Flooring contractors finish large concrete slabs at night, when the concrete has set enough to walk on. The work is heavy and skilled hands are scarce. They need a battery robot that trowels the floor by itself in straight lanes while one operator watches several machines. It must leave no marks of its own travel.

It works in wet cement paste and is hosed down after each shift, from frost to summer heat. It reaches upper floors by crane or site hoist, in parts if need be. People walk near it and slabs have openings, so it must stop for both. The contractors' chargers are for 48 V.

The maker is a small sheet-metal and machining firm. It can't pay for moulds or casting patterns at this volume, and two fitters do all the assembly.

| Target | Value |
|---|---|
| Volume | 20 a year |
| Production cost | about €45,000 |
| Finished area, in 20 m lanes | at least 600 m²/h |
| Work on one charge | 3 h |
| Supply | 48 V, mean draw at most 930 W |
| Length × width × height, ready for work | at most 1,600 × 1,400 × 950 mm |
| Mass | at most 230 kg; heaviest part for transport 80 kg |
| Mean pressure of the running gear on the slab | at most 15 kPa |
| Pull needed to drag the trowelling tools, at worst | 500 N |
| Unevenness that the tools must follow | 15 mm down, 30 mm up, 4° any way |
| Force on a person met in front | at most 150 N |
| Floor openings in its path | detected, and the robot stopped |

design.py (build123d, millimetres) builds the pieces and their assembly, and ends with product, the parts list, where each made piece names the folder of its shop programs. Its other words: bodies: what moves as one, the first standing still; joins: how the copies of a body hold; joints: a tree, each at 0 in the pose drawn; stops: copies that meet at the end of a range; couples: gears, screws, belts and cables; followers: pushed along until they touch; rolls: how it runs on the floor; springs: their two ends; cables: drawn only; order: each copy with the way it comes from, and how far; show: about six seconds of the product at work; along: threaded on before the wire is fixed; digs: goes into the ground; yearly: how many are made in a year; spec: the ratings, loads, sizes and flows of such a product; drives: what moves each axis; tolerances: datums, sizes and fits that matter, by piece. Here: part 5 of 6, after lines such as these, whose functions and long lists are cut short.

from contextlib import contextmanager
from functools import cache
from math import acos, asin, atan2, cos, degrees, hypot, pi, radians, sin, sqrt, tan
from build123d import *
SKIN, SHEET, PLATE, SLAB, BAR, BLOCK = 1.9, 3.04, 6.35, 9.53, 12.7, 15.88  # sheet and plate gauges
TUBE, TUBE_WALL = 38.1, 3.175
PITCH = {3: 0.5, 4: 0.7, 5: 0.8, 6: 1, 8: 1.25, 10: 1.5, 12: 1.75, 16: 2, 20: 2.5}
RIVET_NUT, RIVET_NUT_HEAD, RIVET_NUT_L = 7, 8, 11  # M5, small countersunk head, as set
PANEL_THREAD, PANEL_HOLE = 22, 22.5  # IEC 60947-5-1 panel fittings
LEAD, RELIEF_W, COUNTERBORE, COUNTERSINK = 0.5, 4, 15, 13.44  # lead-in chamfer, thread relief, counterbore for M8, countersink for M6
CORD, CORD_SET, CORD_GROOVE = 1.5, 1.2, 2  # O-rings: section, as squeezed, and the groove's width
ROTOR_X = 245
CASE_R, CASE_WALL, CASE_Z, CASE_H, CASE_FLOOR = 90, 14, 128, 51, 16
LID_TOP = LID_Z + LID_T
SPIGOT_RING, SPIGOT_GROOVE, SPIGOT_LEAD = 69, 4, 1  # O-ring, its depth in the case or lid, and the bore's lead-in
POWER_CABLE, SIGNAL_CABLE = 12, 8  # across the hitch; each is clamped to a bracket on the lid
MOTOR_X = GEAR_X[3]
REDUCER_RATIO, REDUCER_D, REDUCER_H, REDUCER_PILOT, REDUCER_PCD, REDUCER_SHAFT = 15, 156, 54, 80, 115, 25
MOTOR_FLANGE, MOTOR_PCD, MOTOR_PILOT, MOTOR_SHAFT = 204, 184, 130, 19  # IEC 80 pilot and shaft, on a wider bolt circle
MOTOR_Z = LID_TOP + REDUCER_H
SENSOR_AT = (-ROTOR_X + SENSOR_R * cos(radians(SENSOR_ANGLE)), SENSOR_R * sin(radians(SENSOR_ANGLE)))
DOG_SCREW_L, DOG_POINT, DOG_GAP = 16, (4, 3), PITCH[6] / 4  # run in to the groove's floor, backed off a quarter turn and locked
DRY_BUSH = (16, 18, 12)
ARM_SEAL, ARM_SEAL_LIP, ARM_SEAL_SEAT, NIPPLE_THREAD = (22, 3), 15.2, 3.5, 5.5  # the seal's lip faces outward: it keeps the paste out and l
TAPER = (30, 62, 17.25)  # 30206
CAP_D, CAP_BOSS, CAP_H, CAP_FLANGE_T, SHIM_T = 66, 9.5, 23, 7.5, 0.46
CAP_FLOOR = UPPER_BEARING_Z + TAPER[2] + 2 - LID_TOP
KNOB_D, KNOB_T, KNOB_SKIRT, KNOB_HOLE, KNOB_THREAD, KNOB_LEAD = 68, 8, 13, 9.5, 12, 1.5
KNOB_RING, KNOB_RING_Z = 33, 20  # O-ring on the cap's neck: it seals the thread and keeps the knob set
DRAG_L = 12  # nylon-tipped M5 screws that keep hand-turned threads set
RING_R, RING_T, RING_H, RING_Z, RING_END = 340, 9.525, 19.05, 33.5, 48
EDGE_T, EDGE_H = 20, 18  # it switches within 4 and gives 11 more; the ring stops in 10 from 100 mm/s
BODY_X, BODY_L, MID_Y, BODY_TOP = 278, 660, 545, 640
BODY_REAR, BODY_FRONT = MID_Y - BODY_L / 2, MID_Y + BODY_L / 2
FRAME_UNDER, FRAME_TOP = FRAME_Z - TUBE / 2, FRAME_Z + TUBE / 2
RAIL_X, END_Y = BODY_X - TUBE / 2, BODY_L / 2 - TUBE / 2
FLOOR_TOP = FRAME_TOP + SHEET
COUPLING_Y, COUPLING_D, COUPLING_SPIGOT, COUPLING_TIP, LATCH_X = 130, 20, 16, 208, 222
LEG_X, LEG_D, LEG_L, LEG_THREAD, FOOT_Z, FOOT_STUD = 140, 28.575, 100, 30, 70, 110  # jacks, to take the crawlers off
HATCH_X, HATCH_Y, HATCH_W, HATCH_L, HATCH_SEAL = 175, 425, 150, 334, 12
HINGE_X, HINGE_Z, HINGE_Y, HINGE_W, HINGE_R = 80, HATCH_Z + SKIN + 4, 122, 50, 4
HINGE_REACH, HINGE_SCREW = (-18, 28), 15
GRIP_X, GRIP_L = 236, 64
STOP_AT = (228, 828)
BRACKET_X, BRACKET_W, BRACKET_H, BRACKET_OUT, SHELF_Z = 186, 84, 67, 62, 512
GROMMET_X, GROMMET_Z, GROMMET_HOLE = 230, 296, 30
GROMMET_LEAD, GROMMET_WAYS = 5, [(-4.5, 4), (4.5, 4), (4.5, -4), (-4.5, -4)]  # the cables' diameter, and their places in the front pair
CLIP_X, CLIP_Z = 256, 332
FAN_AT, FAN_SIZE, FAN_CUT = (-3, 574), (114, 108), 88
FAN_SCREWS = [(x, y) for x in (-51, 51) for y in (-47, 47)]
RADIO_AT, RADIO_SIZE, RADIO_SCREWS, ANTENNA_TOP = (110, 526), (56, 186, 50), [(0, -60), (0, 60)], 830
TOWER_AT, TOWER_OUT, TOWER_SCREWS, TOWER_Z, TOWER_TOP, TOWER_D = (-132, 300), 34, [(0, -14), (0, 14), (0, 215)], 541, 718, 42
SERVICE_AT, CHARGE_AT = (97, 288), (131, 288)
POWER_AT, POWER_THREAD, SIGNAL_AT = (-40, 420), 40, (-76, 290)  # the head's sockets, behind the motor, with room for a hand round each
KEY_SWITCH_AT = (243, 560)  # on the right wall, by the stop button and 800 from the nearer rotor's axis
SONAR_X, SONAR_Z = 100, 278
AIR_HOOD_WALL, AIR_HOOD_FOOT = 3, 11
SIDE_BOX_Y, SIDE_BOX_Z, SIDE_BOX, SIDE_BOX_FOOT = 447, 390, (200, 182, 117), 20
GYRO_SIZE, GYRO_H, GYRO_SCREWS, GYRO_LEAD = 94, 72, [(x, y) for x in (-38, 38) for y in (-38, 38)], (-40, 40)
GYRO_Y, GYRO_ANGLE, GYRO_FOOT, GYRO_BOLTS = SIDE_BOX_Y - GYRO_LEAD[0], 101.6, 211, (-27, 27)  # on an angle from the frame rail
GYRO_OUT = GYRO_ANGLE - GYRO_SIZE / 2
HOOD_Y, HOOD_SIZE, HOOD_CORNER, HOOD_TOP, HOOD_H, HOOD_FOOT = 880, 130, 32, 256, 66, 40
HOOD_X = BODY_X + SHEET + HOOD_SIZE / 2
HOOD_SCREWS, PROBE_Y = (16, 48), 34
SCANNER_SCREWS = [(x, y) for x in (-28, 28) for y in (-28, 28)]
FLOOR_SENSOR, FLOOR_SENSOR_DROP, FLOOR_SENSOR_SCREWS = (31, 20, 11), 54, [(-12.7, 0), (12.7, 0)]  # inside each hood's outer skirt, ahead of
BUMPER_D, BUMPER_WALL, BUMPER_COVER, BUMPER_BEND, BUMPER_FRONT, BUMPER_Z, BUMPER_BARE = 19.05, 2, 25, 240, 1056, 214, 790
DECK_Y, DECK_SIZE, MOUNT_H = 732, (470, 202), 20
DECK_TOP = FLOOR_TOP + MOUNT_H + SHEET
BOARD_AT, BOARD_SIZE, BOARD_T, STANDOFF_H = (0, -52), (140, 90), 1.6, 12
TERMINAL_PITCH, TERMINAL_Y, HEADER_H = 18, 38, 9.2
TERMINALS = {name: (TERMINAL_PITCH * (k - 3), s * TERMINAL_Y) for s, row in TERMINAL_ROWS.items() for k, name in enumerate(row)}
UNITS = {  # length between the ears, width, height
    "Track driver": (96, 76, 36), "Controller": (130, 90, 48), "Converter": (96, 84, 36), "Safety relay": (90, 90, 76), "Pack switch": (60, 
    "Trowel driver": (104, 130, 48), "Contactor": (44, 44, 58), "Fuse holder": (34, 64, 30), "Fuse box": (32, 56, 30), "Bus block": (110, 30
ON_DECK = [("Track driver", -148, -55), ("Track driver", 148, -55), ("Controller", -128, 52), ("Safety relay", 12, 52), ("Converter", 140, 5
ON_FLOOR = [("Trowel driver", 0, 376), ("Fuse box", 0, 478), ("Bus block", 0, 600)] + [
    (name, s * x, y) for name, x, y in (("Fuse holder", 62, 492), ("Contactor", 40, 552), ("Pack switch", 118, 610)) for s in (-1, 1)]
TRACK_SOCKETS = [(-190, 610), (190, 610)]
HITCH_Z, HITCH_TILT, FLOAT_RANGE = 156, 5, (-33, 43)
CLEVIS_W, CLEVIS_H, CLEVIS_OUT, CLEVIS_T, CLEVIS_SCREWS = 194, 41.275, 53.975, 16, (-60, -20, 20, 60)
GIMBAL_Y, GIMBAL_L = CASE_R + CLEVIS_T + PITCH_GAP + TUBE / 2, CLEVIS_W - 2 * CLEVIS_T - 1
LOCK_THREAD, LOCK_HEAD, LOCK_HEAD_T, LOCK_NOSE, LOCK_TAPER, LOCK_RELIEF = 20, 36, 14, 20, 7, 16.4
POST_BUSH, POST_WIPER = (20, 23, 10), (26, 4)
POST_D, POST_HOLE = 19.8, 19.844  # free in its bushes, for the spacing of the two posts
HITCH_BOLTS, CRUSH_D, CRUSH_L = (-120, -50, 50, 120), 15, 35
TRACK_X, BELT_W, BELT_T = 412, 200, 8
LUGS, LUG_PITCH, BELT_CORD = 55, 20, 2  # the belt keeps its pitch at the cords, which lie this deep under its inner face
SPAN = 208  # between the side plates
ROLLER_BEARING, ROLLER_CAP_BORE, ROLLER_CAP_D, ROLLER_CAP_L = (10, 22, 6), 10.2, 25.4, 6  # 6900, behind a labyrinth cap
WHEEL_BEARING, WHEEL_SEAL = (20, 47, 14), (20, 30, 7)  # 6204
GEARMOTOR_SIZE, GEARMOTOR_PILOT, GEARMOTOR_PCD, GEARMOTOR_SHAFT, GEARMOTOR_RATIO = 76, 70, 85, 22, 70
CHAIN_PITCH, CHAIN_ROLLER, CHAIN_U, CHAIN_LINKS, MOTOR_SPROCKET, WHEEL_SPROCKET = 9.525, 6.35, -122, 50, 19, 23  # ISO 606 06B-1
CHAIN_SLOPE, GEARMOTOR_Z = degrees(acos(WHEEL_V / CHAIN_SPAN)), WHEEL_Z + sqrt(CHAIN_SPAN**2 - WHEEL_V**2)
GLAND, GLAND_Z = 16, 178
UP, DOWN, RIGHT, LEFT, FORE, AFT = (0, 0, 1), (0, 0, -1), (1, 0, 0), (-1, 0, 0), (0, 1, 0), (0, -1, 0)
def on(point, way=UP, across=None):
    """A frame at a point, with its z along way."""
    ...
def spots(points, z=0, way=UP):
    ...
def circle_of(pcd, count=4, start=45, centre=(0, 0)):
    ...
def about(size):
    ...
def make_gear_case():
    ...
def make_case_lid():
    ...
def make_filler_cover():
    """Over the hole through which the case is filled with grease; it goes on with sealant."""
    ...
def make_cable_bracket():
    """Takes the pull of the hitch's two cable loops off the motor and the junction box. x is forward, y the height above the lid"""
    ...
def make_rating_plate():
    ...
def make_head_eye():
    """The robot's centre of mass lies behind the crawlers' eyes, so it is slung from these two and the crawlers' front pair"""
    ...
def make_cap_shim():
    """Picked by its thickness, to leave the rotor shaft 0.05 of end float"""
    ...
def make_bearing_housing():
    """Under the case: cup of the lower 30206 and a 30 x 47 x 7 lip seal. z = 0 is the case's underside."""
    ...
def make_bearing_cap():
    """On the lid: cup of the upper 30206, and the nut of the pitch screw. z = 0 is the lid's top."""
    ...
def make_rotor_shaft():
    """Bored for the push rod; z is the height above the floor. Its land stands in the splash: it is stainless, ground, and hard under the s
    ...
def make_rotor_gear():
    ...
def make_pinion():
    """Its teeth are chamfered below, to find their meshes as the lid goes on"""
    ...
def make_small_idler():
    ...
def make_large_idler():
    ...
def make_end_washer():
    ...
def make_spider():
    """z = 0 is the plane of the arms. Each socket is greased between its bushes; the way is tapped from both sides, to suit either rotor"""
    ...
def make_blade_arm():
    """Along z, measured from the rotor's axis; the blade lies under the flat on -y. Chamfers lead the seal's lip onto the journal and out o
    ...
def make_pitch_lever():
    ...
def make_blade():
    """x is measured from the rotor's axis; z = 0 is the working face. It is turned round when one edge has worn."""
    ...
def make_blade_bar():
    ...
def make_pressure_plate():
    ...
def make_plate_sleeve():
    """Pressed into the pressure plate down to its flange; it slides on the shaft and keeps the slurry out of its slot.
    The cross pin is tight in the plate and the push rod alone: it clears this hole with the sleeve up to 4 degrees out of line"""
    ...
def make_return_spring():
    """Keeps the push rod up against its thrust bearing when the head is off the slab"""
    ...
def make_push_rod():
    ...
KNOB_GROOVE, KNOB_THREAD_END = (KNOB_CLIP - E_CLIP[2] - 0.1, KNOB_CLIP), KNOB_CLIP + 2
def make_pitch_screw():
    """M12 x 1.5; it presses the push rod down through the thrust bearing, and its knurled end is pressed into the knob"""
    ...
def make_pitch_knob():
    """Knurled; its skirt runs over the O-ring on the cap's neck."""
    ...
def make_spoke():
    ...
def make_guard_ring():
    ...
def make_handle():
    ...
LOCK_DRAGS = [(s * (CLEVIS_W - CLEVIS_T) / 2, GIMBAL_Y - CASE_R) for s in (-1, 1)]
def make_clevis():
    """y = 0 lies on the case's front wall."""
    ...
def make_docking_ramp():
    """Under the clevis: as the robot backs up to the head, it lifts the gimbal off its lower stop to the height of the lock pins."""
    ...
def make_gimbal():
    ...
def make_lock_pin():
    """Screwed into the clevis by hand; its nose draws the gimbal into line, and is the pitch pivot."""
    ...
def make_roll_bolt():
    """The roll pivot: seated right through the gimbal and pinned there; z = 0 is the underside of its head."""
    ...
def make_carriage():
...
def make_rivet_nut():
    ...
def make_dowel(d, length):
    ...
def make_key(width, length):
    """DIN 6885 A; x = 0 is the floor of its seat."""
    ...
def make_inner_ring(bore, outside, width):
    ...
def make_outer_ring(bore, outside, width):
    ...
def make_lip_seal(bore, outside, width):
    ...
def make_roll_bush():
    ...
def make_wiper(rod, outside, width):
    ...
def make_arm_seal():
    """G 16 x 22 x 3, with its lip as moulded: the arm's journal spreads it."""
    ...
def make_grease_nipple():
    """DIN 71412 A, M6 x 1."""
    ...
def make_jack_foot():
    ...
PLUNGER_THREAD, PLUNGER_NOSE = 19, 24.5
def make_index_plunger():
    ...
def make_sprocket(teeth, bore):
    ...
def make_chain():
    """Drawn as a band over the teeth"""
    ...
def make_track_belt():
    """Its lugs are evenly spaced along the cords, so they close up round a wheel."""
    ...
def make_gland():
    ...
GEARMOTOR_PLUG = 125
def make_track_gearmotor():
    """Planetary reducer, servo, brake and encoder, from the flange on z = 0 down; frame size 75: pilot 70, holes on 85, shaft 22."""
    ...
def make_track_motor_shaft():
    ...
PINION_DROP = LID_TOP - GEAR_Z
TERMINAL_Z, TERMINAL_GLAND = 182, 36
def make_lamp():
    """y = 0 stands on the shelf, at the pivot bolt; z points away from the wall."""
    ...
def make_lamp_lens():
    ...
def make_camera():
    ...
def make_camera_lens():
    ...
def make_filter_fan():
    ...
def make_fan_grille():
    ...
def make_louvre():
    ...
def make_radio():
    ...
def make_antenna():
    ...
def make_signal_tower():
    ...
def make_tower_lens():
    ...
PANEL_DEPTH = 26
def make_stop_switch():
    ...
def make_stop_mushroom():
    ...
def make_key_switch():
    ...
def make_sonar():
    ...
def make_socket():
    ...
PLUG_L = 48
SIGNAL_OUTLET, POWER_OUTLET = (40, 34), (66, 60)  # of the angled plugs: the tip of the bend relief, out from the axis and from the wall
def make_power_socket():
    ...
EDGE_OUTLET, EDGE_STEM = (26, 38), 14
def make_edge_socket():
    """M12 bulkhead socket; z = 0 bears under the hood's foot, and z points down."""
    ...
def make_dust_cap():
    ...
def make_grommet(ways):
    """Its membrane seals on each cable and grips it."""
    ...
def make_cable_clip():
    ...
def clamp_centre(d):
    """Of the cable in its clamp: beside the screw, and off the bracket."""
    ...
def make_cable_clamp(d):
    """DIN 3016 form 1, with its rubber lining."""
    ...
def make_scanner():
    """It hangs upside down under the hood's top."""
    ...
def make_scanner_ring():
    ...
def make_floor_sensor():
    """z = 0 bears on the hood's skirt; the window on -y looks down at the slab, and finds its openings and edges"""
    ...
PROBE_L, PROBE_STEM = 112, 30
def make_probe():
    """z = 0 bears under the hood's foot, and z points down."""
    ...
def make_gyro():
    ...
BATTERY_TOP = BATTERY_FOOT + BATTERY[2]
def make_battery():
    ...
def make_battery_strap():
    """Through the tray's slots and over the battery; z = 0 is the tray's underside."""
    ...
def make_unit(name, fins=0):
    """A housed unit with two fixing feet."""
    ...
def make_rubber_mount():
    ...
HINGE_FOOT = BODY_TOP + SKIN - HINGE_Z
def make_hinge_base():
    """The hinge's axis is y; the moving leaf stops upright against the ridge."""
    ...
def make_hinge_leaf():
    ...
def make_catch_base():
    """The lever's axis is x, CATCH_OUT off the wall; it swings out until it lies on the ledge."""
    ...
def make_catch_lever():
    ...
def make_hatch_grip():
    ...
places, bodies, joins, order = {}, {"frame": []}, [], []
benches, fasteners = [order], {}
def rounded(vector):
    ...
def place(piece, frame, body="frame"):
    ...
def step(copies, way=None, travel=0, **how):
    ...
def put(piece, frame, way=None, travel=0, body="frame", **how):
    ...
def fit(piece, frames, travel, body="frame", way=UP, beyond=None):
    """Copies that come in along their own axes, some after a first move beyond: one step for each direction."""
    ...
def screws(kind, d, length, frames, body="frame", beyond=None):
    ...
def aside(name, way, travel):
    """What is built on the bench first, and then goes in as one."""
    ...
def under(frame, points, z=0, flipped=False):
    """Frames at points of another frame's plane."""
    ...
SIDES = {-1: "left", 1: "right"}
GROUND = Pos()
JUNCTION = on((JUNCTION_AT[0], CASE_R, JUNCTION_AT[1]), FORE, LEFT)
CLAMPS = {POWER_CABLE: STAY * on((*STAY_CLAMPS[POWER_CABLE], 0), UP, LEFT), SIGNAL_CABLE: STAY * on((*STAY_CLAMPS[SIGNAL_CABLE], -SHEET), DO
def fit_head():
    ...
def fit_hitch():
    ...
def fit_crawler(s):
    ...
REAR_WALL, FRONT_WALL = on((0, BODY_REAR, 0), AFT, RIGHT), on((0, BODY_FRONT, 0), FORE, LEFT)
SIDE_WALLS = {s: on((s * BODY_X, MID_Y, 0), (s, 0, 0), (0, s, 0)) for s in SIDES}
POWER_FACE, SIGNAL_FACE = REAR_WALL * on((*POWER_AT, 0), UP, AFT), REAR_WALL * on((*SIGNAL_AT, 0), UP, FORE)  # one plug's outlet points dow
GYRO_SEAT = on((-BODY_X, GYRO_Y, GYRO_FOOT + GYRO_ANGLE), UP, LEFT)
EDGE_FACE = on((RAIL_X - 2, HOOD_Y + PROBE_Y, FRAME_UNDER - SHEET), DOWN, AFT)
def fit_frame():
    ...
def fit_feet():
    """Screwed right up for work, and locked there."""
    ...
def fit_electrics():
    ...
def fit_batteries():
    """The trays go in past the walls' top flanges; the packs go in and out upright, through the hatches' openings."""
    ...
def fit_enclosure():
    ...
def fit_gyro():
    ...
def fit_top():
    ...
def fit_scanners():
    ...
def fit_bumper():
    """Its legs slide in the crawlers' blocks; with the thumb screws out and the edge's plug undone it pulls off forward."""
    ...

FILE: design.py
def fit_robot():
    fit_frame()
    fit_hitch()
    fit_electrics()
    put("Wall gasket", Pos(0, 0, FLOOR_TOP), UP, 120)
    with aside("enclosure", UP, 120):
        fit_enclosure()
    screws("Button screw", 5, 12, under(GROUND, SHELL_SCREWS, FRAME_TOP - TUBE_WALL, True), beyond=[0, 0, -TUBE])
    fit_batteries()
    step([place(part, REAR_WALL * Pos(*FAN_AT, 0)) for part in ("Filter fan", "Fan grille")], AFT, 35)
    put("Fan hood", REAR_WALL * Pos(*FAN_AT, 12), AFT, 60)
    screws("Button screw", 4, 20, under(REAR_WALL, shifted(FAN_SCREWS, FAN_AT), 12 + AIR_HOOD_WALL))
    fit_top()
    fit_gyro()
    fit_scanners()
    fit_feet()
    for s, side in SIDES.items():
        with aside(f"{side} crawler", (s, 0, 0), 250):
            fit_crawler(s)
        fit("Index plunger", under(GROUND, [(s * LATCH_X, MID_Y + t * COUPLING_Y) for t in (-1, 1)], FRAME_UNDER - BAR, True), 28)
    fit_bumper()
    with aside("trowel head", AFT, 150):
        fit_head()
    fit("Lock pin", [on((s * CLEVIS_W / 2, GIMBAL_Y, HITCH_Z), (s, 0, 0)) for s in SIDES], CLEVIS_T + LOCK_NOSE + 2, "head")
    fit("Drag screw", spots(shifted(LOCK_DRAGS, (0, CASE_R)), HITCH_Z + LOCK_THREAD / 2 + DRAG_L), DRAG_L + 2, "head")
    fit("Plug", under(GROUND, TRACK_SOCKETS, FRAME_TOP, True), 12)
    fit("Signal plug", [SIGNAL_FACE], 12)
    put("Power plug", POWER_FACE, path=[[0, -18, 0], [-10, -48, 0], [0, 0, 400]])  # down between the motor and the fan's hood


fit_robot()


# ================================================================ what each piece is
SHEET_ALLOY, BAR_ALLOY, STAINLESS, TURNING_STAINLESS = "aluminium 5052-H32", "aluminium 6061-T6", "stainless steel 304", "stainless steel 303"

MADE = [  # material, finish, pieces
    (SHEET_ALLOY, "aluminium", ["Floor", "Rear panel", "Front panel", "Left panel", "Right panel", "Top panel", "Top rib", "Left hatch", "Right hatch", "Side box", "Shelf bracket",
                                "Scanner hood", "Battery tray", "Electronics deck", "Fender", "Port cover", "Rating plate", "Filler cover", "Cable bracket"]),
    (BAR_ALLOY, "aluminium", ["Frame rail", "Front tube", "Rear tube", "Cross tube", "Latch boss", "Inner plate", "Outer plate", "Drive wheel", "Idler wheel", "Shaft sleeve",
                              "Wheel housing", "Axle cap", "Jack block", "Hanger", "Hanger sleeve", "Inner bar", "Outer bar",
                              "Cross plate", "Bridge", "Bearing housing", "Bearing cap", "Pitch knob", "Road roller", "Top roller", "Motor flange", "Jack leg", "Gyro bracket", "Tube plug"]),
    (BAR_ALLOY, "#74787c paint", ["Gear case", "Case lid"]),
    (STAINLESS, "stainless steel", ["Spoke", "Guard ring", "Handle", "Bumper hoop", "Lifting eye", "Scraper clamp", "Hitch plate", "Post holder", "Carriage",
                                    "Gimbal", "Clevis", "Return spring", "Cap shim", "Head eye", "Docking ramp", "Bumper spring"]),
    (TURNING_STAINLESS, "stainless steel", ["Guide post", "Lock pin", "Coupling pin", "Roll bolt", "Pitch screw", "End washer", "Drive shaft", "Idler axle", "Roller axle"]),
    ("case-hardening steel 16MnCr5", "steel", ["Rotor gear", "Pinion", "Small idler", "Large idler"]),
    ("stainless steel 420", "stainless steel", ["Rotor shaft"]),
    ("alloy steel 42CrMo4", "zinc steel", ["Blade arm"]),
    ("steel C45", "zinc steel", ["Spider", "Push rod"]),
    ("mild steel S235", "zinc steel", ["Pitch lever", "Blade bar"]),
    ("spring steel", "blackened steel", ["Blade"]),
    ("cast iron", "zinc steel", ["Pressure plate"]),
    ("phosphor bronze", "bronze", ["Flanged bush", "Plate sleeve"]),
    ("acetal (POM)", "black plastic", ["Roller cap"]),
    ("acetal (POM)", "#e4e4e0 plastic", ["Bumper block"]),
    ("ASA", "dark grey plastic", ["Chain case", "Fan hood", "Louvre hood"]),
    ("rubber NBR", "black rubber", ["Wall gasket", "Buffer", "Scraper"]),
    ("foam", "black rubber", ["Hatch seal"]),
    ("FR4", "green", ["Control board"]),
]


def thread(d, start, end, male=False, pitch=None):
    return {"male": male, "d": d, "pitch": pitch or PITCH[d], "from": rounded(start), "to": rounded(end)}


def tapped(d, points, z0, z1):
    return [thread(d, (x, y, z0), (x, y, z1)) for x, y in points]


def bought(name, finish, grams=None, material=None, threads=None, **more):
    given = {"bought": name, "finish": finish, "grams": grams, "material": material, "threads": threads, **more}
    return {key: value for key, value in given.items() if value}


PANEL = [thread(PANEL_THREAD, (0, 0, 0), (0, 0, -14), True, 1.5)]
COUPLING = {male: [thread(18, (0, 0, 3), (0, 0, 12), male, 1)] for male in (True, False)}
TRACK_INSERT, SIGNAL_INSERT, POWER_INSERT = "IP67, 3 x 10 A and 8 signal pins, key A", "IP67, 16 signal pins, key B", "M40, IP67, 3 x 70 A"
PIVOT = [thread(8, (0, 0, 0), (0, 16, 0))]
TRACK_MOTOR = "brushless servo gearmotor 48 V 300 W, planetary 70:1 for 90 N m and 4 kN radial, with spring-applied 48 V brake and encoder"
REDUCER, TROWEL_MOTOR = "planetary reducer 15:1, 120 N m", "brushless motor 48 V 1500 W 3000 rpm with Hall sensors and encoder, IP65"
WORK_LAMP, CAMERA, FAN = "LED work lamp 24 V 16 W, IP67", "network camera 24 V 4 W, IP66", "filter fan 24 V 4 W with finger guard"
RADIO, TOWER, STOP = "wireless unit 24 V 5 W with whip antenna: LAN, and a safety radio link with stop and reset outputs", "signal tower 24 V 2 W", "emergency stop switch 22 mm, two NC contacts"
SCANNER, HINGE, CATCH = "safety laser scanner 24 V 6 W, two OSSD outputs, Ethernet and an input for a 24 V sensor", "torque hinge 50 mm, 0.5 N m, with a stop at 90 degrees", "over-centre latch with adjustable hook and detent"
GREY, PALE, BLACK, RUBBER, STEEL = "#74787c paint", "#e4e4e0 plastic", "black plastic", "black rubber", "steel"

pieces = {name: {"folder": name.lower().replace(" ", "_"), "material": material, "finish": finish} for material, finish, names in MADE for name in names}
pieces["Pitch screw"]["threads"] = [thread(KNOB_THREAD, (0, 0, 0), (0, 0, KNOB_THREAD_END), True, KNOB_LEAD)]
pieces["Bearing cap"]["threads"] = [thread(KNOB_THREAD, (0, 0, CAP_H), (0, 0, CAP_FLOOR), False, KNOB_LEAD)]
pieces["Latch boss"]["threads"] = [thread(10, (0, 0, 0), (0, 0, BAR), False, 1)]
pieces["Jack leg"]["threads"] = [thread(12, (0, 0, LEG_L), (0, 0, LEG_L - LEG_THREAD))]
pieces["Lock pin"]["threads"] = [thread(LOCK_THREAD, (0, 0, -RELIEF_W), (0, 0, 1 - CLEVIS_T), True)]
pieces["Clevis"]["threads"] = [thread(LOCK_THREAD, (s * CLEVIS_W / 2, GIMBAL_Y - CASE_R, 0), (s * (CLEVIS_W / 2 - CLEVIS_T), GIMBAL_Y - CASE_R, 0)) for s in SIDES]
pieces["Clevis"]["threads"] += tapped(5, LOCK_DRAGS, CLEVIS_H / 2, LOCK_THREAD / 2)
pieces |= fasteners | {
    "Thin nut M6": bought("ISO4035 M6", "stainless steel"),
    "Thin nut M12": bought("ISO4035 M12x1", "stainless steel"),
    "Lock nut M8": bought("ISO7040 M8", "stainless steel"),
    "Nut M12": bought("ISO4032 M12", "stainless steel"),
    "Washer M8": bought("ISO7089 M8", "stainless steel"),
    "Washer M10": bought("ISO7089 M10", "stainless steel"),
    "Clinch nut M4": bought("CLINCH M4", "stainless steel"),
    "Clinch nut M5": bought("CLINCH M5", "stainless steel"),
    "Standoff": bought("STANDOFF M3x12", "stainless steel"),
    "Dowel 6x28": bought("ISO2338 6x28", STEEL),
    "Dowel 8x55": bought("ISO2338 8x55", "stainless steel"),
    "Dowel 10x30": bought("ISO2338 10x30", "stainless steel"),
    "Spring pin": bought("slotted spring pin ISO 8752 8 x 36", "stainless steel", 8),
    "Spigot O-ring": bought(f"ORING {SPIGOT_RING}x{CORD}", RUBBER, material="rubber NBR"),
    "Knob O-ring": bought(f"ORING {KNOB_RING}x{CORD}", RUBBER, material="rubber NBR"),
    "Sleeve O-ring": bought(f"ORING {TAPER[0]}x{CORD}", RUBBER, material="rubber NBR"),
    "E-clip": bought("DIN6799 8", "blackened steel"),
    "Rivet nut M5": bought("blind rivet nut M5, small countersunk head", "stainless steel", 2, threads=[thread(5, (0, 0, -TUBE_WALL - 1.2), (0, 0, -RIVET_NUT_L))], set=True),
    "Crush sleeve": bought("spacer sleeve 15 x 8.4 x 35", "aluminium", material=BAR_ALLOY),
    "Drag screw": bought("nylon-tipped set screw M5 x 12", "stainless steel", 1, threads=[thread(5, (0, 0, 0), (0, 0, -DRAG_L), True)]),
    "Dog screw M6x16": bought("set screw with dog point ISO 4028 M6 x 16", "stainless steel", threads=[thread(6, (0, 0, 0), (0, 0, DOG_POINT[1] - DOG_SCREW_L), True)]),
    "Key 6x28": bought("parallel key DIN 6885 A 6 x 6 x 28", STEEL, material="steel C45"),
    "Key 8x22": bought("parallel key DIN 6885 A 8 x 7 x 22", STEEL, material="steel C45"),
    "Key 8x36": bought("parallel key DIN 6885 A 8 x 7 x 36", STEEL, material="steel C45"),
    "Bearing 6003 inner": bought("sealed ball bearing 6003-2RS", STEEL, 24),
    "Bearing 6003 outer": bought("sealed ball bearing 6003-2RS", STEEL, 16),
    "Bearing 6204 inner": bought("sealed ball bearing 6204-2RS", STEEL, 60),
    "Bearing 6204 outer": bought("sealed ball bearing 6204-2RS", STEEL, 50),
    "Bearing 6900 inner": bought("sealed stainless ball bearing 6900-2RS", "stainless steel", 6),
    "Bearing 6900 outer": bought("sealed stainless ball bearing 6900-2RS", "stainless steel", 4),
    "Taper bearing inner": bought("tapered roller bearing 30206", STEEL, 150),
    "Taper bearing outer": bought("tapered roller bearing 30206", STEEL, 80),
    "Thrust cage": bought("thrust ball bearing F8-16M", STEEL, 3),
    "Thrust washer": bought("thrust ball bearing F8-16M", STEEL, 2),
    "Dry bush": bought("PTFE-lined plain bush 16 x 18 x 12", "bronze", 5),
    "Post bush": bought("PTFE-lined plain bush 20 x 23 x 10", "bronze", 7),
    "Roll bush": bought("PTFE-lined flanged bush 25 x 28 x 16.5", "bronze", 18),
    "Post wiper": bought("rod wiper 20 x 26 x 4", RUBBER, 2, "rubber NBR"),
    "Arm seal": bought("single-lip grease seal G 16 x 22 x 3", RUBBER, 2, "rubber NBR"),
    "Grease nipple": bought("grease nipple DIN 71412 A M6 x 1", "stainless steel", 2, threads=[thread(6, (0, 0, 0), (0, 0, -NIPPLE_THREAD), True)]),
    "Rotor seal": bought("double-lip shaft seal 30 x 47 x 7", RUBBER, 14, "rubber NBR"),
    "Wheel seal": bought("double-lip shaft seal 20 x 30 x 7", RUBBER, 6, "rubber NBR"),
    "Blade rivet": bought("countersunk solid rivet ISO 1051 4 x 14", STEEL, material="cold-heading steel C10C", set=True),
    "Plate rivet": bought("round-head grooved pin ISO 8746 2 x 6", "stainless steel"),
    "Lever screw": bought("crowned hexagon thrust screw M6 x 30", "zinc steel", threads=[thread(6, (0, 0, 0), (0, 0, -30), True)]),
    "Thumb screw": bought("knurled thumb screw DIN 464 M6 x 16 with locking patch", "stainless steel", threads=[thread(6, (0, 0, 0), (0, 0, -16), True)]),
    "Jack foot": bought("levelling foot M12 x 110, pad 40", "stainless steel", 170, threads=[thread(12, (0, 0, 20), (0, 0, 20 + FOOT_STUD), True)]),
    "Index plunger": bought("index plunger M10 x 1, pin 5, with rest position (a quarter turn parks it drawn back)", BLACK, 30, threads=[thread(10, (0, 0, 0), (0, 0, -PLUNGER_THREAD), True, 1)]),
    "Wheel sprocket": bought(f"sprocket 06B-1, {WHEEL_SPROCKET} teeth, bore 20", STEEL, 600, threads=[thread(6, (-10, 0, SPROCKET_LOCK), (-30, 0, SPROCKET_LOCK))]),
    "Motor sprocket": bought(f"sprocket 06B-1, {MOTOR_SPROCKET} teeth, bore 22", STEEL, 345, threads=[thread(6, (-11, 0, SPROCKET_LOCK), (-24, 0, SPROCKET_LOCK))]),
    "Chain": bought(f"roller chain 06B-1, {CHAIN_LINKS} links", "blackened steel", 200),
    "Track belt": bought(f"endless corded rubber track belt {BELT_W} x {BELT_T} with {LUGS} drive lugs, pitch {LUG_PITCH} at the cords, {BELT_CORD} under the inner face", RUBBER, 2300, "rubber NR"),
    "Gland": bought("GLAND M16", BLACK),
    "Track gearmotor": bought(TRACK_MOTOR, "black paint", 4100, threads=tapped(6, circle_of(GEARMOTOR_PCD), 0, -12)),
    "Track motor shaft": bought(TRACK_MOTOR, STEEL, 280),
    "Reducer case": bought(REDUCER, GREY, 4200, threads=tapped(8, circle_of(REDUCER_PCD), 0, 16) + tapped(8, circle_of(MOTOR_PCD), REDUCER_H, REDUCER_H - 11)),
    "Reducer output": bought(REDUCER, STEEL, 1500, threads=tapped(10, [(0, 0)], LEAD - PINION_DROP, LEAD - PINION_DROP + 22)),
    "Reducer input": bought(REDUCER, STEEL, 200),
    "Motor case": bought(TROWEL_MOTOR, GREY, 8500),
    "Motor rotor": bought(TROWEL_MOTOR, STEEL, 2800),
    "Speed sensor": bought("gear-tooth speed sensor M12 x 1, 24 V, with plug", BLACK, 60, threads=[thread(12, (0, 0, 0), (0, 0, -19), True, 1)]),
    "Guard edge": bought(f"pressure-sensitive safety edge {EDGE_T} x {EDGE_H}, hollow, with 11 mm of overtravel", RUBBER, 600, "rubber EPDM"),
    "Guard clip": bought("stainless cable tie 12 wide", "stainless steel", 4),
    "Bumper edge": bought("pressure-sensitive safety edge sleeve 25 x 19", RUBBER, 380, "rubber EPDM"),
    "Lamp": bought(WORK_LAMP, "black paint", 560, threads=PIVOT),
    "Lamp lens": bought(WORK_LAMP, "#b8c4c8 plastic", 30),
    "Camera": bought(CAMERA, "#c8c8c4 paint", 620, threads=PIVOT),
    "Camera lens": bought(CAMERA, BLACK, 30),
    "Filter fan": bought(FAN, "#a8a49c plastic", 190),
    "Fan grille": bought(FAN, "dark grey plastic", 25),
    "Louvre": bought("inlet louvre vent with filter 78 x 78", PALE, 40),
    "Radio": bought(RADIO, PALE, 380, threads=tapped(5, RADIO_SCREWS, 0, 10)),
    "Antenna": bought(RADIO, BLACK, 25),
    "Signal tower": bought(TOWER, PALE, 350, threads=tapped(5, TOWER_SCREWS, 0, 10)),
    "Tower lens": bought(TOWER, "#b8c4c8 plastic", 20),
    "Stop switch": bought(STOP, "light grey plastic", 30, threads=PANEL),
    "Stop mushroom": bought(STOP, "#c81e28 plastic", 10),
    "Key switch": bought("key switch 22 mm, 48 V 5 A: off, on, and reset with spring return", "dark grey plastic", 40, threads=PANEL),
    "Sonar": bought("ultrasonic sensor 24 V 1 W", "stainless steel", 60, threads=PANEL),
    "Socket": bought(f"panel socket, {TRACK_INSERT}", "nickel", 35, threads=PANEL + COUPLING[True]),
    "Plug": bought(f"cable plug, {TRACK_INSERT}", "nickel", 45, threads=COUPLING[False]),
    "Signal socket": bought(f"panel socket, {SIGNAL_INSERT}", "nickel", 35, threads=PANEL + COUPLING[True]),
    "Signal plug": bought(f"angled cable plug with cable clamp and bend relief, {SIGNAL_INSERT}", "nickel", 60, threads=COUPLING[False]),
    "Service socket": bought("panel socket, IP67, 8 pins, Ethernet", "nickel", 35, threads=PANEL + COUPLING[True]),
    "Charge socket": bought("panel socket, IP67, 2 x 25 A, keyed for the charger alone", "nickel", 35, threads=PANEL + COUPLING[True]),
    "Power socket": bought(f"panel socket, {POWER_INSERT}", "nickel", 160, threads=[thread(POWER_THREAD, (0, 0, a), (0, 0, b), True, 1.5) for a, b in ((0, -14), (3, 18))]),
    "Power plug": bought(f"angled cable plug with cable clamp and bend relief, {POWER_INSERT}", "nickel", 320, threads=[thread(POWER_THREAD, (0, 0, 3), (0, 0, 18), False, 1.5)]),
    "Power nut": bought("panel nut M40 x 1.5", "nickel", 25, threads=[thread(POWER_THREAD, (0, 0, 0), (0, 0, 5), False, 1.5)]),
    "Edge socket": bought("bulkhead socket M12 x 1, four poles, IP67", "nickel", 15, threads=[thread(12, (0, 0, a), (0, 0, b), True, 1) for a, b in ((0, -EDGE_STEM), (4, 12))]),
    "Edge plug": bought("angled cable plug M12 x 1, four poles, IP67", BLACK, 15, threads=[thread(12, (0, 0, 4), (0, 0, 12), False, 1)]),
    "Junction box": bought("potted three-way sensor junction box, IP67", BLACK, 50),
    "Dust cap": bought("screw cap for a panel socket", "#5c6a62 plastic", 8, threads=COUPLING[False]),
    "Panel nut": bought("panel nut M22 x 1.5", "nickel", 10, threads=[thread(PANEL_THREAD, (0, 0, 0), (0, 0, 5), False, 1.5)]),
    "Grommet": bought("membrane grommet for a 30 mm hole, one cable", RUBBER, 4, "rubber EPDM"),
    "Front grommet": bought("membrane grommet for a 30 mm hole, four cables", RUBBER, 4, "rubber EPDM"),
    "Cable clip": bought("self-adhesive cable clip", "dark grey plastic", 2),
    "Cable clamp 12": bought("rubber-lined cable clamp DIN 3016, 12 x 12, M5", "stainless steel", 7),
    "Cable clamp 8": bought("rubber-lined cable clamp DIN 3016, 8 x 12, M5", "stainless steel", 5),
    "Scanner": bought(SCANNER, BLACK, 900, threads=tapped(5, SCANNER_SCREWS, -SHEET, -SHEET - 10)),
    "Scanner ring": bought(SCANNER, "#e8b414 plastic", 40),
    "Floor sensor": bought("laser distance sensor 24 V 0.5 W with background suppression, 20 to 300 mm, IP67", BLACK, 20, threads=tapped(3, FLOOR_SENSOR_SCREWS, 0, -FLOOR_SENSOR[2])),
    "Probe": bought("soft-concrete distance probe 24 V 1 W", "stainless steel", 140, threads=[thread(12, (0, 0, 0), (0, 0, -PROBE_STEM), True, 1)]),
    "Gyro": bought("fibre-optic gyro sensor 24 V 3 W", "dark grey paint", 600, threads=tapped(5, GYRO_SCREWS, 0, 10)),
    "Battery": bought("lithium-ion battery pack 48 V 1.4 kWh with protection, cell monitoring and thermistor", "#2c3a52 plastic", 13000),
    "Battery strap": bought("webbing strap 25 mm with cam buckle", "black fabric", 60, "fabric"),
    "Track driver": bought("brushless servo driver 48 V 9 A peak, CAN, with safe torque off, brake output and encoder output", "black paint", 300),
    "Trowel driver": bought("brushless motor driver 48 V 60 A peak, CAN, with safe torque off", "black paint", 800),
    "Controller": bought("embedded computer 24 V 15 W with CAN and Ethernet", "dark grey paint", 750),
    "Converter": bought("DC/DC converter 48 V to 24 V 8 A", "aluminium", 450),
    "Safety relay": bought("configurable safety relay 24 V 5 W: inputs for OSSDs, stop buttons, 8k2 edges and safety radio, and speed monitoring of two encoders", "#e8b414 plastic", 400),
    "Contactor": bought("DC contactor 48 V 100 A with precharge and mirror contact, coil 24 V 3 W", BLACK, 200),
    "Pack switch": bought("ideal-diode battery switch 48 V 80 A with a charge path switched by CAN", "black paint", 120),
    "Fuse holder": bought("fuse holder with 50 A fuse", BLACK, 70),
    "Fuse box": bought("two-way blade fuse box with minus bar and charge diode, fuses 5 A and 20 A, 58 V", BLACK, 60),
    "Bus block": bought("two-pole distribution block 100 A with fuses 50 A and 2 x 10 A", "dark grey plastic", 150),
    "Rubber mount": bought("rubber mount 22 x 20, M6 both ends", RUBBER, 18, threads=tapped(6, [(0, 0)], 0, 8.5) + tapped(6, [(0, 0)], MOUNT_H, MOUNT_H - 8.5)),
    "Hinge base": bought(HINGE, "stainless steel", 45, threads=tapped(4, [(HINGE_REACH[0], s * HINGE_SCREW) for s in SIDES], HINGE_FOOT, HINGE_FOOT + 7)),
    "Hinge leaf": bought(HINGE, "stainless steel", 45, threads=tapped(4, [(HINGE_REACH[1], s * HINGE_SCREW) for s in SIDES], -HINGE_R, 7 - HINGE_R)),
    "Catch base": bought(CATCH, "stainless steel", 25),
    "Catch lever": bought(CATCH, "stainless steel", 25),
    "Hatch grip": bought("bow handle 64, M4", "stainless steel", 30, threads=tapped(4, [(0, y) for y in about(GRIP_L)], 0, 8)),
}


# ================================================================ harness
# Rails
#   48 V, 17 A mean, 82 A peak: two packs, each through its 50 A fuse and its pack switch, then two contactors in series and the bus block, which fuses each driver
#     a pack switch lets no current back into its pack, for charging or braking, unless the pack's monitor allows it and the packs stand within 0.5 V
#     mean draw: trowel 590 W, tracks 130 W, 24 V loads 100 W; on 820 W, nine tenths of 2.8 kWh last 3.1 h
#     the computer holds the trowel to that mean by its speed: with 76 % from packs to blades, 133 rpm at 16 N m a rotor (finishing), 66 rpm at 32 N m (floating)
#   48 V ahead of the contactors: the fuse box; 20 A and a diode to the charging socket, 5 A through the key switch to the converter
#   24 V, 4 A of 8: the converter, to the control board, which has a resettable fuse for each outlet; 5 V, 0.2 A: the board's regulator
#   Red cables are single plus leads of 6 mm2; the packs' and the fuse box's thick black ones are their minus leads; all others have two cores or more
# Loads and inputs
#   track motor, brake and encoder (7.5 A, 9 A peak): its track driver, by one hybrid cable through the floor socket and the crawler's gland
#   trowel motor (36 A, 60 A peak): the trowel driver, by the power plug; its encoder, the speed sensor and the guard edge: the junction box and the signal plug
#   stop buttons, the radio's stop, bumper edge, guard edge, scanners and the track encoders: each its own input of the safety relay
#     it drops both contactors, whose mirror contacts it watches, and the drivers' torque; the brakes close
#     it is reset from the operator's handset, by the safety radio, or by the key; a reset only arms it, and the start is a second command from the handset
#     after an edge or a scanner has tripped, a reset lets the tracks alone creep away from it
#     it lets the guard ring close on nothing behind or beside it at more than 100 mm/s: speed in reverse + 0.73 x the difference of the tracks' speeds stays under that
#     so a turn on the spot takes 0.167 rad/s, 19 s for a lane's end, and the ring stops within its edge's overtravel
#   floor sensors: each is fed by its scanner and holds that scanner's input high while it sees the slab within 250; over an opening, or with a broken lead, the scanner trips
#   lamps, fan and signal tower: the board's four switched outputs; sonars, probe, speed sensor and the safety relay's state: its five inputs
#   cameras, radio and gyro: the computer, which feeds them 24 V; it has Ethernet to scanners, safety relay and service socket, and CAN to board, drivers and packs
RED, PALE_SHEATH, BEND = "#b01e1e rubber", "#d8d8d2 rubber", 4.2  # bends of 4.2 diameters
cables = []


def run(body, corners, radius):
    """Points and directions along straight runs with rounded corners."""
    corners = [Vector(corner) for corner in corners]
    ways = [(b - a).normalized() for a, b in zip(corners, corners[1:])]
    points = [(corners[0], ways[0])]
    for corner, before, after in zip(corners[1:], ways, ways[1:]):
        back = radius * tan(radians(before.get_angle(after) / 2))
        points += [(corner - before * back, before), (corner + after * back, after)]
    points.append((corners[-1], ways[-1]))
    return [[body, [round(v, 1) for v in point], [round(v, 3) for v in way]] for point, way in points]


def cable(d, *corners, finish=RUBBER, **beyond):
    """On the frame; then, after a free loop, on the body that is named."""
    runs = {"frame": corners, **beyond}
    cables.append({"d": d, "finish": finish, "through": [point for body, points in runs.items() if points for point in run(body, points, BEND * d)]})


def over(z, *points):
    """Corners at height z above points."""
    return [(point[0], point[1], z) for point in points]


def arch(d, start, z, end, finish=RUBBER):
    cable(d, start, *over(z, start, end), end, finish=finish)


def down_to(end, z):
    return *over(z, end), end


def terminal(name, dx=0, dy=0, s=0):
    """A point on top of a unit; s picks the left or right one of a pair."""
    for units, base in ((ON_FLOOR, (0, 0, FLOOR_TOP)), (ON_DECK, (0, DECK_Y, DECK_TOP))):
        for unit, x, y in units:
            if unit == name and x * s >= 0:
                return x + dx, base[1] + y + dy, base[2] + UNITS[name][2]


def header(name):
    """The top of one of the board's headers; each lead's keyed plug is drawn as its end"""
    x, y = TERMINALS[name]
    return BOARD_AT[0] + x, DECK_Y + BOARD_AT[1] + y, DECK_TOP - SHEET + STANDOFF_H + BOARD_T + HEADER_H


def on_wall(frame, *points):
    """Corners given as (across, height, out) on a wall."""
    return [tuple((frame * Pos(point)).position) for point in points]


SOCKET_Z, PLUG_Z, INSIDE = FRAME_TOP + PANEL_DEPTH, FRAME_TOP - PLUG_L, -28


def wire_power():
    pack = FLOOR_TOP + SKIN + BATTERY_TOP + 18
    for s in SIDES:
        arch(6, (s * HATCH_X, HATCH_Y + 108, pack), pack + 32, terminal("Fuse holder", 0, -24, s), RED)
        arch(6, (s * HATCH_X, HATCH_Y + 128, pack), pack + 32, terminal("Bus block", s * 42, 1))
        arch(6, terminal("Fuse holder", s * 8, 24, s), 316, terminal("Pack switch", -s * 22, -8, s), RED)
        arch(6, terminal("Pack switch", -s * 22, 8, s), 378, terminal("Contactor", s * 4 - 10, -s * 6, -1), RED)
        arch(4, (s * (HATCH_X - 16), HATCH_Y + 130, pack), pack + 20, terminal("Pack switch", s * 12, -6, s))
        arch(7, terminal("Bus block", s * 34, 6), 344, terminal("Track driver", -s * 30, -24, s))
    for k in (0, 1):
        arch(6, terminal("Contactor", 12, 8 * k, -1), 330, terminal("Contactor", -12, 8 * k, 1), RED)
        arch(6, terminal("Contactor", 2 + 8 * k, -2 + 4 * k, 1), 340, terminal("Bus block", 12 * k, 8, 1), RED)
    arch(10, terminal("Bus block", -22, 0), 360, terminal("Trowel driver", -24, 50))
    arch(6, terminal("Contactor", -6, -16, -1), 334, terminal("Fuse box", 0, -6), RED)
    arch(6, terminal("Bus block", -8, -8), 368, terminal("Fuse box", 8, 18))
    key, = on_wall(SIDE_WALLS[1], (KEY_SWITCH_AT[0] - 4, KEY_SWITCH_AT[1], -PANEL_DEPTH))
    cable(5, key, (130, *key[1:]), *down_to(terminal("Fuse box", 11, -22), key[2]))
    charger, = on_wall(REAR_WALL, (CHARGE_AT[0], CHARGE_AT[1] + 9, -20))
    cable(6, charger, *over(344, charger, (80, 250), (80, 404)), *down_to(terminal("Fuse box", -2, -22), 344))
    arch(5, terminal("Fuse box", 11, -8), 422, terminal("Converter", 22, -20))
    arch(5, terminal("Converter", -22, -20), 332, header("supply"))


def wire_controls():
    arch(5, header("computer"), 346, terminal("Controller", 50, -32))
    arch(4, header("relay"), 366, terminal("Safety relay", -2, -24))
    arch(5, terminal("Safety relay", -38, 0), 370, terminal("Controller", 50, 16))
    arch(4, terminal("Safety relay", -26, -38), 440, terminal("Trowel driver", 0, 50))
    arch(4, terminal("Pack switch", -24, 10, -1), 436, terminal("Controller", -10, -36))
    arch(4, terminal("Pack switch", 24, 10, 1), 448, terminal("Controller", 2, -36))
    reset, = on_wall(SIDE_WALLS[1], (KEY_SWITCH_AT[0] + 4, KEY_SWITCH_AT[1], -PANEL_DEPTH))
    cable(4, reset, *down_to(terminal("Safety relay", 0, reset[1] - terminal("Safety relay")[1]), reset[2]))
    service, = on_wall(REAR_WALL, (SERVICE_AT[0], SERVICE_AT[1] + 9, -20))
    cable(4, service, *over(470, service, (30, 300), (30, 600)), *down_to(terminal("Controller", 10, -12), 470))
    arch(4, header("trowel drive"), 352, terminal("Trowel driver", 24, 50))
    for s, side in SIDES.items():
        arch(4, header(f"{side} drive"), 326, terminal("Track driver", -s * 30, 0, s))
        arch(4, terminal("Safety relay", s * 38, -24), 404, terminal("Track driver", -s * 30, 24, s))
        arch(4, terminal("Safety relay", s * 26 - 12, -38), 388, terminal("Contactor", s * 16, 17, s))
        button = s * STOP_AT[0], STOP_AT[1], BODY_TOP + SKIN - PANEL_DEPTH
        arch(5, button, 420, terminal("Safety relay", s * 14, 30))
    cable(4, *on_wall(REAR_WALL, (FAN_AT[0] + 39, FAN_AT[1] - 39, -30), (FAN_AT[0] + 39, FAN_AT[1] - 39, -60), (FAN_AT[0] + 39, 400, -60)), *down_to(header("fan"), 400))
    cable(4, *on_wall(REAR_WALL, (*TOWER_LEAD, 0), (*TOWER_LEAD, -20), (TOWER_LEAD[0], 370, -20), (-40, 370, -20)), *down_to(header("tower"), 370))
    for d, z, lane, end in ((5, RADIO_LEAD[1] + 2.5, -10, terminal("Controller", 50, -16)), (4, RADIO_LEAD[1] - 3, 50, terminal("Safety relay", 38, -38))):
        cable(d, *on_wall(REAR_WALL, (RADIO_LEAD[0], z, 0), (RADIO_LEAD[0], z, -60), (lane, z, -160)), *down_to(end, z))
    gyro, z = (GYRO_SEAT * Pos(GYRO_OUT, 0, GYRO_H)).position, SIDE_BOX_Z + GYRO_LEAD[1]
    cable(5, tuple(gyro), *over(z, tuple(gyro), (24 - BODY_X, GYRO_Y), (24 - BODY_X, 647)), *down_to(terminal("Controller", -50, -32), z))


def wire_lamps_and_cameras():
    """Each comes down the wall through its clip, makes a drip loop and enters by the grommet."""
    for frame, s, end, lane, z in ((REAR_WALL, -1, header("rear lamp"), -84, 368), (REAR_WALL, 1, terminal("Controller", 30, -24), 88, 410),
                                   (FRONT_WALL, -1, header("front lamp"), None, 356), (FRONT_WALL, 1, terminal("Controller", -50, 0), None, 356)):
        across, up = (0, 0) if lane else GROMMET_WAYS[1]
        x, entry, underside = s * (BRACKET_X + 58), s * (GROMMET_X + across), SHELF_Z + (6 if s > 0 else 15)
        outside = [(x, underside, 50), (x, 480, 50), (s * CLIP_X, 400, 7), (s * CLIP_X, 252, 7), (entry, 252, 54), (entry, GROMMET_Z + up, 54)]
        inside = [(entry, GROMMET_Z + up, INSIDE), (entry, z, INSIDE)] + ([(lane, z, INSIDE), (lane, z, -380)] if lane else [])
        cable(5, *on_wall(frame, *outside, *inside), *down_to(end, z))


def wire_front_sensors():
    def way(k, s):
        return s * (GROMMET_X + GROMMET_WAYS[k][0]), GROMMET_Z + GROMMET_WAYS[k][1]

    def through_grommet(x, z, inside, top, end):
        return (x, BODY_FRONT - inside, z), (x, BODY_FRONT - inside, top), *down_to(end, top)

    for s, side in SIDES.items():
        sonar = s * SONAR_X, BODY_FRONT - 20, SONAR_Z + 9
        arch(4, sonar, 364, header(f"{side} sonar"))
        scanner, y = s * (HOOD_X - 42), BODY_FRONT + 25
        x, z = way(0, s)
        cable(5, (scanner, y, 174), (x - s * 10, y, 174), (x, y + 14, z), *through_grommet(x, z, 22, 402, terminal("Safety relay", s * 14, 16)))
        x, z = way(3, s)
        cable(5, (scanner, y, 184), (x, y, 184), (x, y, z), *through_grommet(x, z, 52, 392, terminal("Controller", s * 20, 40)))
        sensor = s * (HOOD_X + HOOD_SIZE / 2 - SHEET - FLOOR_SENSOR[2] / 2), HOOD_Y, HOOD_TOP - FLOOR_SENSOR_DROP + FLOOR_SENSOR[1] / 2
        cable(3, sensor, *over(HOOD_TOP - 20, sensor, (s * (HOOD_X + 42), HOOD_Y)))
        x, z = way(2, s)
        stem, end = (EDGE_STEM, terminal("Safety relay", 36, 4)) if s > 0 else (PROBE_STEM, header("probe"))
        top = s * (RAIL_X - 2), HOOD_Y + PROBE_Y, FRAME_UNDER - SHEET + stem
        cable(5, top, (*top[:2], 250), (s * 252, 946, z), (x, 906, z), *through_grommet(x, z, 66, 380, end))
    outlet, y = tuple((EDGE_FACE * Pos(EDGE_OUTLET[0], 0, EDGE_OUTLET[1])).position), BUMPER_BARE + 8
    cable(4, outlet, *over(outlet[2], (outlet[0], 815), (310, 815)), bumper=[(540, y, BUMPER_Z), (BUMPER_X - BUMPER_COVER / 2, y, BUMPER_Z)])


def wire_crawlers():
    for s, (x, y) in zip(SIDES, TRACK_SOCKETS):
        arch(8, terminal("Track driver", s * 12, 12, s), 344, (x, y, SOCKET_Z))
        motor = s * (TRACK_X - SPAN / 2 + SLAB + GEARMOTOR_PLUG), MID_Y, GEARMOTOR_Z + 32
        cable(8, (x, y, PLUG_Z), (x, y, 120), (x, MID_Y - 10, 120), (s * 226, MID_Y, GLAND_Z), *down_to(motor, GLAND_Z))


def hitch_loop(d, socket, outlet, lead, z, *onward):
    """From an angled plug straight on for lead, in a free half circle to its clamp on the head, and through that to height z.
    The loop takes all of the hitch's float and tilt, and stays higher than the gear case's lid."""
    tip, start = (Vector(point) for point in on_wall(socket, (outlet[0], 0, outlet[1]), (outlet[0] + lead, 0, outlet[1])))
    clamp = (CLAMPS[d] * Pos(clamp_centre(d))).position
    end = Vector(clamp.X, clamp.Y, start.Z)
    crest = (start + end + (start - tip).normalized() * (end - start).length) / 2
    cables.append({"d": d, "finish": RUBBER, "through": run("frame", [tip, start], 0) + run("head", [crest, crest + end - start], 0)[:1]
                   + run("head", [end, *over(z, tuple(clamp)), *onward], BEND * d)})

def wire_head():
    cable(POWER_CABLE, *on_wall(POWER_FACE, (0, 0, -PANEL_DEPTH)), *down_to(terminal("Trowel driver", POWER_AT[0] - 4, -20), POWER_AT[1]))
    for pin, inside, z, end in (((-4, 0), 76, 330, terminal("Trowel driver", -24, -40)), ((2, -4), 60, 392, header("head")), ((2, 4), 46, 458, terminal("Safety relay", -12, -8))):
        start, corner = on_wall(SIGNAL_FACE, (*pin, -PANEL_DEPTH), (*pin, -inside))
        cable(4, start, corner, *over(z, corner), *down_to(end, z))

    def round_motor(r, angle, z):
        return MOTOR_X + r * cos(radians(angle)), r * sin(radians(angle)), MOTOR_Z + z

    def port(across, up):
        return tuple((JUNCTION * Pos(across, up, UNITS["Junction box"][2] / 2)).position)

    top = UNITS["Junction box"][1] / 2
    hitch_loop(POWER_CABLE, POWER_FACE, POWER_OUTLET, 14, MOTOR_Z + TERMINAL_Z - TERMINAL_GLAND)
    hitch_loop(SIGNAL_CABLE, SIGNAL_FACE, SIGNAL_OUTLET, 4, 212, (-188, 44, 212), *down_to(port(14, top), 212))
    cable(4, finish=PALE_SHEATH, head=[port(-14, top), *over(222, port(-14, top)), (-184, 46, 228), (-160, 20, 244)] + [
        round_motor(r, angle, z) for r, angle, z in ((118, 190, 30), (88, 215, 80), (88, 245, 118), (94, 275, 160), (94, 305, 192), (96, 328, 204), (80, 345, 204))])
    cable(4, head=[port(0, top), *over(LID_TOP + 50, port(0, top), (SENSOR_AT[0], port(0, top)[1]), (SENSOR_AT[0], SENSOR_AT[1] + 10))])
    beside = Pos(-ROTOR_X, 0, 0) * Rot(0, 0, 135) * Pos(0, -12, 0)  # tied along the front left spoke
    cable(4, head=[port(20, 0), port(105, 0), *on_wall(beside, (160, 0, 118), (RING_R + 15, 0, 66), (RING_R + 15, 0, RING_Z + EDGE_H / 2))])


for wire in (wire_power, wire_controls, wire_lamps_and_cameras, wire_front_sensors, wire_crawlers, wire_head):
    wire()


def copies(piece, shape):
    return [frame * shape for frame in places[piece]]


if __name__ == "__main__":
    assembly = Compound(children=[
        *copies("Rear tube", make_rear_tube()),  # Rear tube
        *copies("Frame rail", make_frame_rail()),  # Frame rail
        *copies("Cross tube", make_cross_tube()),  # Cross tube
        *copies("Front tube", make_front_tube()),  # Front tube
        *copies("Latch boss", make_latch_boss()),  # Latch boss
        *copies("Jack leg", make_jack_leg()),  # Jack leg
        *copies("Flanged bush", make_flanged_bush()),  # Flanged bush
        *copies("Hitch plate", make_hitch_plate()),  # Hitch plate
        *copies("Post holder", make_post_holder()),  # Post holder
        *copies("Buffer", make_buffer()),  # Buffer
        *copies("Carriage", make_carriage()),  # Carriage
        *copies("Gimbal", make_gimbal()),  # Gimbal
        *copies("Roll bolt", make_roll_bolt()),  # Roll bolt
        *copies("Guide post", make_guide_post()),  # Guide post
        *copies("Floor", make_floor()),  # Floor
        *copies("Battery tray", make_battery_tray()),  # Battery tray
        *copies("Electronics deck", make_electronics_deck()),  # Electronics deck
        *copies("Control board", make_control_board()),  # Control board
        *copies("Wall gasket", make_wall_gasket()),  # Wall gasket
        *copies("Rear panel", make_rear_panel()),  # Rear panel
        *copies("Left panel", make_left_panel()),  # Left panel
        *copies("Right panel", make_right_panel()),  # Right panel
        *copies("Front panel", make_front_panel()),  # Front panel
        *copies("Shelf bracket", make_shelf_bracket()),  # Shelf bracket
        *copies("Side box", make_side_box()),  # Side box
        *copies("Fan hood", make_fan_hood()),  # Fan hood
        *copies("Louvre hood", make_louvre_hood()),  # Louvre hood
        *copies("Gyro bracket", make_gyro_bracket()),  # Gyro bracket
        *copies("Top panel", make_top_panel()),  # Top panel
        *copies("Top rib", make_top_rib()),  # Top rib
        *copies("Hatch seal", make_hatch_seal()),  # Hatch seal
        *copies("Left hatch", make_left_hatch()),  # Left hatch
        *copies("Right hatch", make_right_hatch()),  # Right hatch
        *copies("Scanner hood", make_scanner_hood()),  # Scanner hood
        *copies("Inner plate", make_inner_plate()),  # Inner plate
        *copies("Motor flange", make_motor_flange()),  # Motor flange
        *copies("Wheel housing", make_wheel_housing()),  # Wheel housing
        *copies("Jack block", make_jack_block()),  # Jack block
        *copies("Drive shaft", make_drive_shaft()),  # Drive shaft
        *copies("Drive wheel", make_drive_wheel()),  # Drive wheel
        *copies("Shaft sleeve", make_shaft_sleeve()),  # Shaft sleeve
        *copies("Idler wheel", make_idler_wheel()),  # Idler wheel
        *copies("Idler axle", make_idler_axle()),  # Idler axle
        *copies("Roller axle", make_roller_axle()),  # Roller axle
        *copies("Roller cap", make_roller_cap()),  # Roller cap
        *copies("Axle cap", make_axle_cap()),  # Axle cap
        *copies("Road roller", make_road_roller()),  # Road roller
        *copies("Top roller", make_top_roller()),  # Top roller
        *copies("Hanger", make_hanger()),  # Hanger
        *copies("Outer plate", make_outer_plate()),  # Outer plate
        *copies("Port cover", make_port_cover()),  # Port cover
        *copies("Chain case", make_chain_case()),  # Chain case
        *copies("Inner bar", make_inner_bar()),  # Inner bar
        *copies("Coupling pin", make_coupling_pin()),  # Coupling pin
        *copies("Hanger sleeve", make_hanger_sleeve()),  # Hanger sleeve
        *copies("Outer bar", make_outer_bar()),  # Outer bar
        *copies("Cross plate", make_cross_plate()),  # Cross plate
        *copies("Scraper", make_scraper()),  # Scraper
        *copies("Scraper clamp", make_scraper_clamp()),  # Scraper clamp
        *copies("Lifting eye", make_lifting_eye()),  # Lifting eye
        *copies("Bridge", make_bridge()),  # Bridge
        *copies("Fender", make_fender()),  # Fender
        *copies("Bumper hoop", make_bumper_hoop()),  # Bumper hoop
        *copies("Bumper block", make_bumper_block()),  # Bumper block
        *copies("Bumper spring", make_bumper_spring()),  # Bumper spring
        *copies("Tube plug", make_tube_plug()),  # Tube plug
        *copies("Gear case", make_gear_case()),  # Gear case
        *copies("Bearing housing", make_bearing_housing()),  # Bearing housing
        *copies("Rotor shaft", make_rotor_shaft()),  # Rotor shaft
        *copies("Rotor gear", make_rotor_gear()),  # Rotor gear
        *copies("Small idler", make_small_idler()),  # Small idler
        *copies("Large idler", make_large_idler()),  # Large idler
        *copies("Case lid", make_case_lid()),  # Case lid
        *copies("Pinion", make_pinion()),  # Pinion
        *copies("End washer", make_end_washer()),  # End washer
        *copies("Push rod", make_push_rod()),  # Push rod
        *copies("Cap shim", make_cap_shim()),  # Cap shim
        *copies("Bearing cap", make_bearing_cap()),  # Bearing cap
        *copies("Pitch knob", make_pitch_knob()),  # Pitch knob
        *copies("Pitch screw", make_pitch_screw()),  # Pitch screw
        *copies("Rating plate", make_rating_plate()),  # Rating plate
        *copies("Filler cover", make_filler_cover()),  # Filler cover
        *copies("Cable bracket", make_cable_bracket()),  # Cable bracket
        *copies("Clevis", make_clevis()),  # Clevis
        *copies("Docking ramp", make_docking_ramp()),  # Docking ramp
        *copies("Head eye", make_head_eye()),  # Head eye
        *copies("Guard ring", make_guard_ring()),  # Guard ring
        *copies("Spoke", make_spoke()),  # Spoke
        *copies("Handle", make_handle()),  # Handle
        *copies("Pressure plate", make_pressure_plate()),  # Pressure plate
        *copies("Plate sleeve", make_plate_sleeve()),  # Plate sleeve
        *copies("Return spring", make_return_spring()),  # Return spring
        *copies("Spider", make_spider()),  # Spider
        *copies("Blade arm", make_blade_arm()),  # Blade arm
        *copies("Pitch lever", make_pitch_lever()),  # Pitch lever
        *copies("Blade", make_blade()),  # Blade
        *copies("Blade bar", make_blade_bar()),  # Blade bar
        *copies("Lock pin", make_lock_pin()),  # Lock pin
        *copies("Rivet nut M5", make_rivet_nut()),  # Rivet nut M5
        *copies("Dowel 10x30", make_dowel(10, 30)),  # Dowel 10x30
        *copies("Dry bush", make_ring(*DRY_BUSH)),  # Dry bush
        *copies("Post bush", make_ring(*POST_BUSH)),  # Post bush
        *copies("Post wiper", make_wiper(POST_D, *POST_WIPER)),  # Post wiper
        *copies("Arm seal", make_arm_seal()),  # Arm seal
        *copies("Grease nipple", make_grease_nipple()),  # Grease nipple
        *copies("Roll bush", make_roll_bush()),  # Roll bush
        *copies("Crush sleeve", make_ring(8.4, CRUSH_D, CRUSH_L)),  # Crush sleeve
        *copies("Lock nut M8", make_nut(8, 13, 9)),  # Lock nut M8
        *copies("Nut M12", make_nut(12, 18, 10.8)),  # Nut M12
        *copies("Jack foot", make_jack_foot()),  # Jack foot
        *copies("Clinch nut M5", make_clinch_nut(5)),  # Clinch nut M5
        *copies("Clinch nut M4", make_clinch_nut(4)),  # Clinch nut M4
        *copies("Socket", make_socket()),  # Socket
        *copies("Signal socket", make_socket()),  # Signal socket
        *copies("Service socket", make_socket()),  # Service socket
        *copies("Charge socket", make_socket()),  # Charge socket
        *copies("Power socket", make_power_socket()),  # Power socket
        *copies("Edge socket", make_edge_socket()),  # Edge socket
        *copies("Panel nut", make_nut(PANEL_THREAD, 27, 5)),  # Panel nut
        *copies("Power nut", make_nut(POWER_THREAD, 46, 5)),  # Power nut
        *copies("Rubber mount", make_rubber_mount()),  # Rubber mount
        *copies("Trowel driver", make_unit("Trowel driver", 9)),  # Trowel driver
        *copies("Fuse holder", make_unit("Fuse holder")),  # Fuse holder
        *copies("Fuse box", make_unit("Fuse box")),  # Fuse box
        *copies("Contactor", make_unit("Contactor")),  # Contactor
        *copies("Pack switch", make_unit("Pack switch")),  # Pack switch
        *copies("Junction box", make_unit("Junction box")),  # Junction box
        *copies("Bus block", make_unit("Bus block")),  # Bus block
        *copies("Standoff", make_ring(3, 4.2, STANDOFF_H)),  # Standoff
        *copies("Track driver", make_unit("Track driver", 8)),  # Track driver
        *copies("Controller", make_unit("Controller", 11)),  # Controller
        *copies("Safety relay", make_unit("Safety relay")),  # Safety relay
        *copies("Converter", make_unit("Converter", 8)),  # Converter
        *copies("Lamp", make_lamp()),  # Lamp
        *copies("Lamp lens", make_lamp_lens()),  # Lamp lens
        *copies("Washer M8", make_ring(8.4, 16, 1.6)),  # Washer M8
        *copies("Camera", make_camera()),  # Camera
        *copies("Camera lens", make_camera_lens()),  # Camera lens
        *copies("Grommet", make_grommet([(0, 0)])),  # Grommet
        *copies("Cable clip", make_cable_clip()),  # Cable clip
        *copies("Cable clamp 12", make_cable_clamp(POWER_CABLE)),  # Cable clamp 12
        *copies("Cable clamp 8", make_cable_clamp(SIGNAL_CABLE)),  # Cable clamp 8
        *copies("Front grommet", make_grommet(GROMMET_WAYS)),  # Front grommet
        *copies("Sonar", make_sonar()),  # Sonar
        *copies("Key switch", make_key_switch()),  # Key switch
        *copies("Dust cap", make_dust_cap()),  # Dust cap
        *copies("Radio", make_radio()),  # Radio
        *copies("Antenna", make_antenna()),  # Antenna
        *copies("Signal tower", make_signal_tower()),  # Signal tower
        *copies("Tower lens", make_tower_lens()),  # Tower lens
        *copies("Louvre", make_louvre()),  # Louvre
        *copies("Gyro", make_gyro()),  # Gyro
        *copies("Battery", make_battery()),  # Battery
        *copies("Battery strap", make_battery_strap()),  # Battery strap
        *copies("Filter fan", make_filter_fan()),  # Filter fan
        *copies("Fan grille", make_fan_grille()),  # Fan grille
        *copies("Stop switch", make_stop_switch()),  # Stop switch
        *copies("Stop mushroom", make_stop_mushroom()),  # Stop mushroom
        *copies("Hinge base", make_hinge_base()),  # Hinge base
        *copies("Hinge leaf", make_hinge_leaf()),  # Hinge leaf
        *copies("Hatch grip", make_hatch_grip()),  # Hatch grip
        *copies("Catch base", make_catch_base()),  # Catch base
        *copies("Catch lever", make_catch_lever()),  # Catch lever
        *copies("Floor sensor", make_floor_sensor()),  # Floor sensor
        *copies("Scanner", make_scanner()),  # Scanner
        *copies("Scanner ring", make_scanner_ring()),  # Scanner ring
        *copies("Probe", make_probe()),  # Probe
        *copies("Thin nut M12", make_nut(12, 18, 6)),  # Thin nut M12
        *copies("Bearing 6204 inner", make_inner_ring(*WHEEL_BEARING)),  # Bearing 6204 inner
        *copies("Bearing 6204 outer", make_outer_ring(*WHEEL_BEARING)),  # Bearing 6204 outer
        *copies("Bearing 6900 inner", make_inner_ring(*ROLLER_BEARING)),  # Bearing 6900 inner
        *copies("Bearing 6900 outer", make_outer_ring(*ROLLER_BEARING)),  # Bearing 6900 outer
        *copies("Wheel seal", make_lip_seal(*WHEEL_SEAL)),  # Wheel seal
        *copies("Track gearmotor", make_track_gearmotor()),  # Track gearmotor
        *copies("Track motor shaft", make_track_motor_shaft()),  # Track motor shaft
        *copies("Gland", make_gland()),  # Gland
        *copies("Key 8x36", make_key(8, 36)),  # Key 8x36
        *copies("Thin nut M6", make_nut(6, 10, 3)),  # Thin nut M6
        *copies("Track belt", make_track_belt()),  # Track belt
        *copies("Key 6x28", make_key(6, 28)),  # Key 6x28
        *copies("Wheel sprocket", make_sprocket(WHEEL_SPROCKET, WHEEL_BEARING[0])),  # Wheel sprocket
        *copies("Motor sprocket", make_sprocket(MOTOR_SPROCKET, GEARMOTOR_SHAFT)),  # Motor sprocket
        *copies("Chain", make_chain()),  # Chain
        *copies("Washer M10", make_ring(10.5, 20, 2)),  # Washer M10
        *copies("Index plunger", make_index_plunger()),  # Index plunger
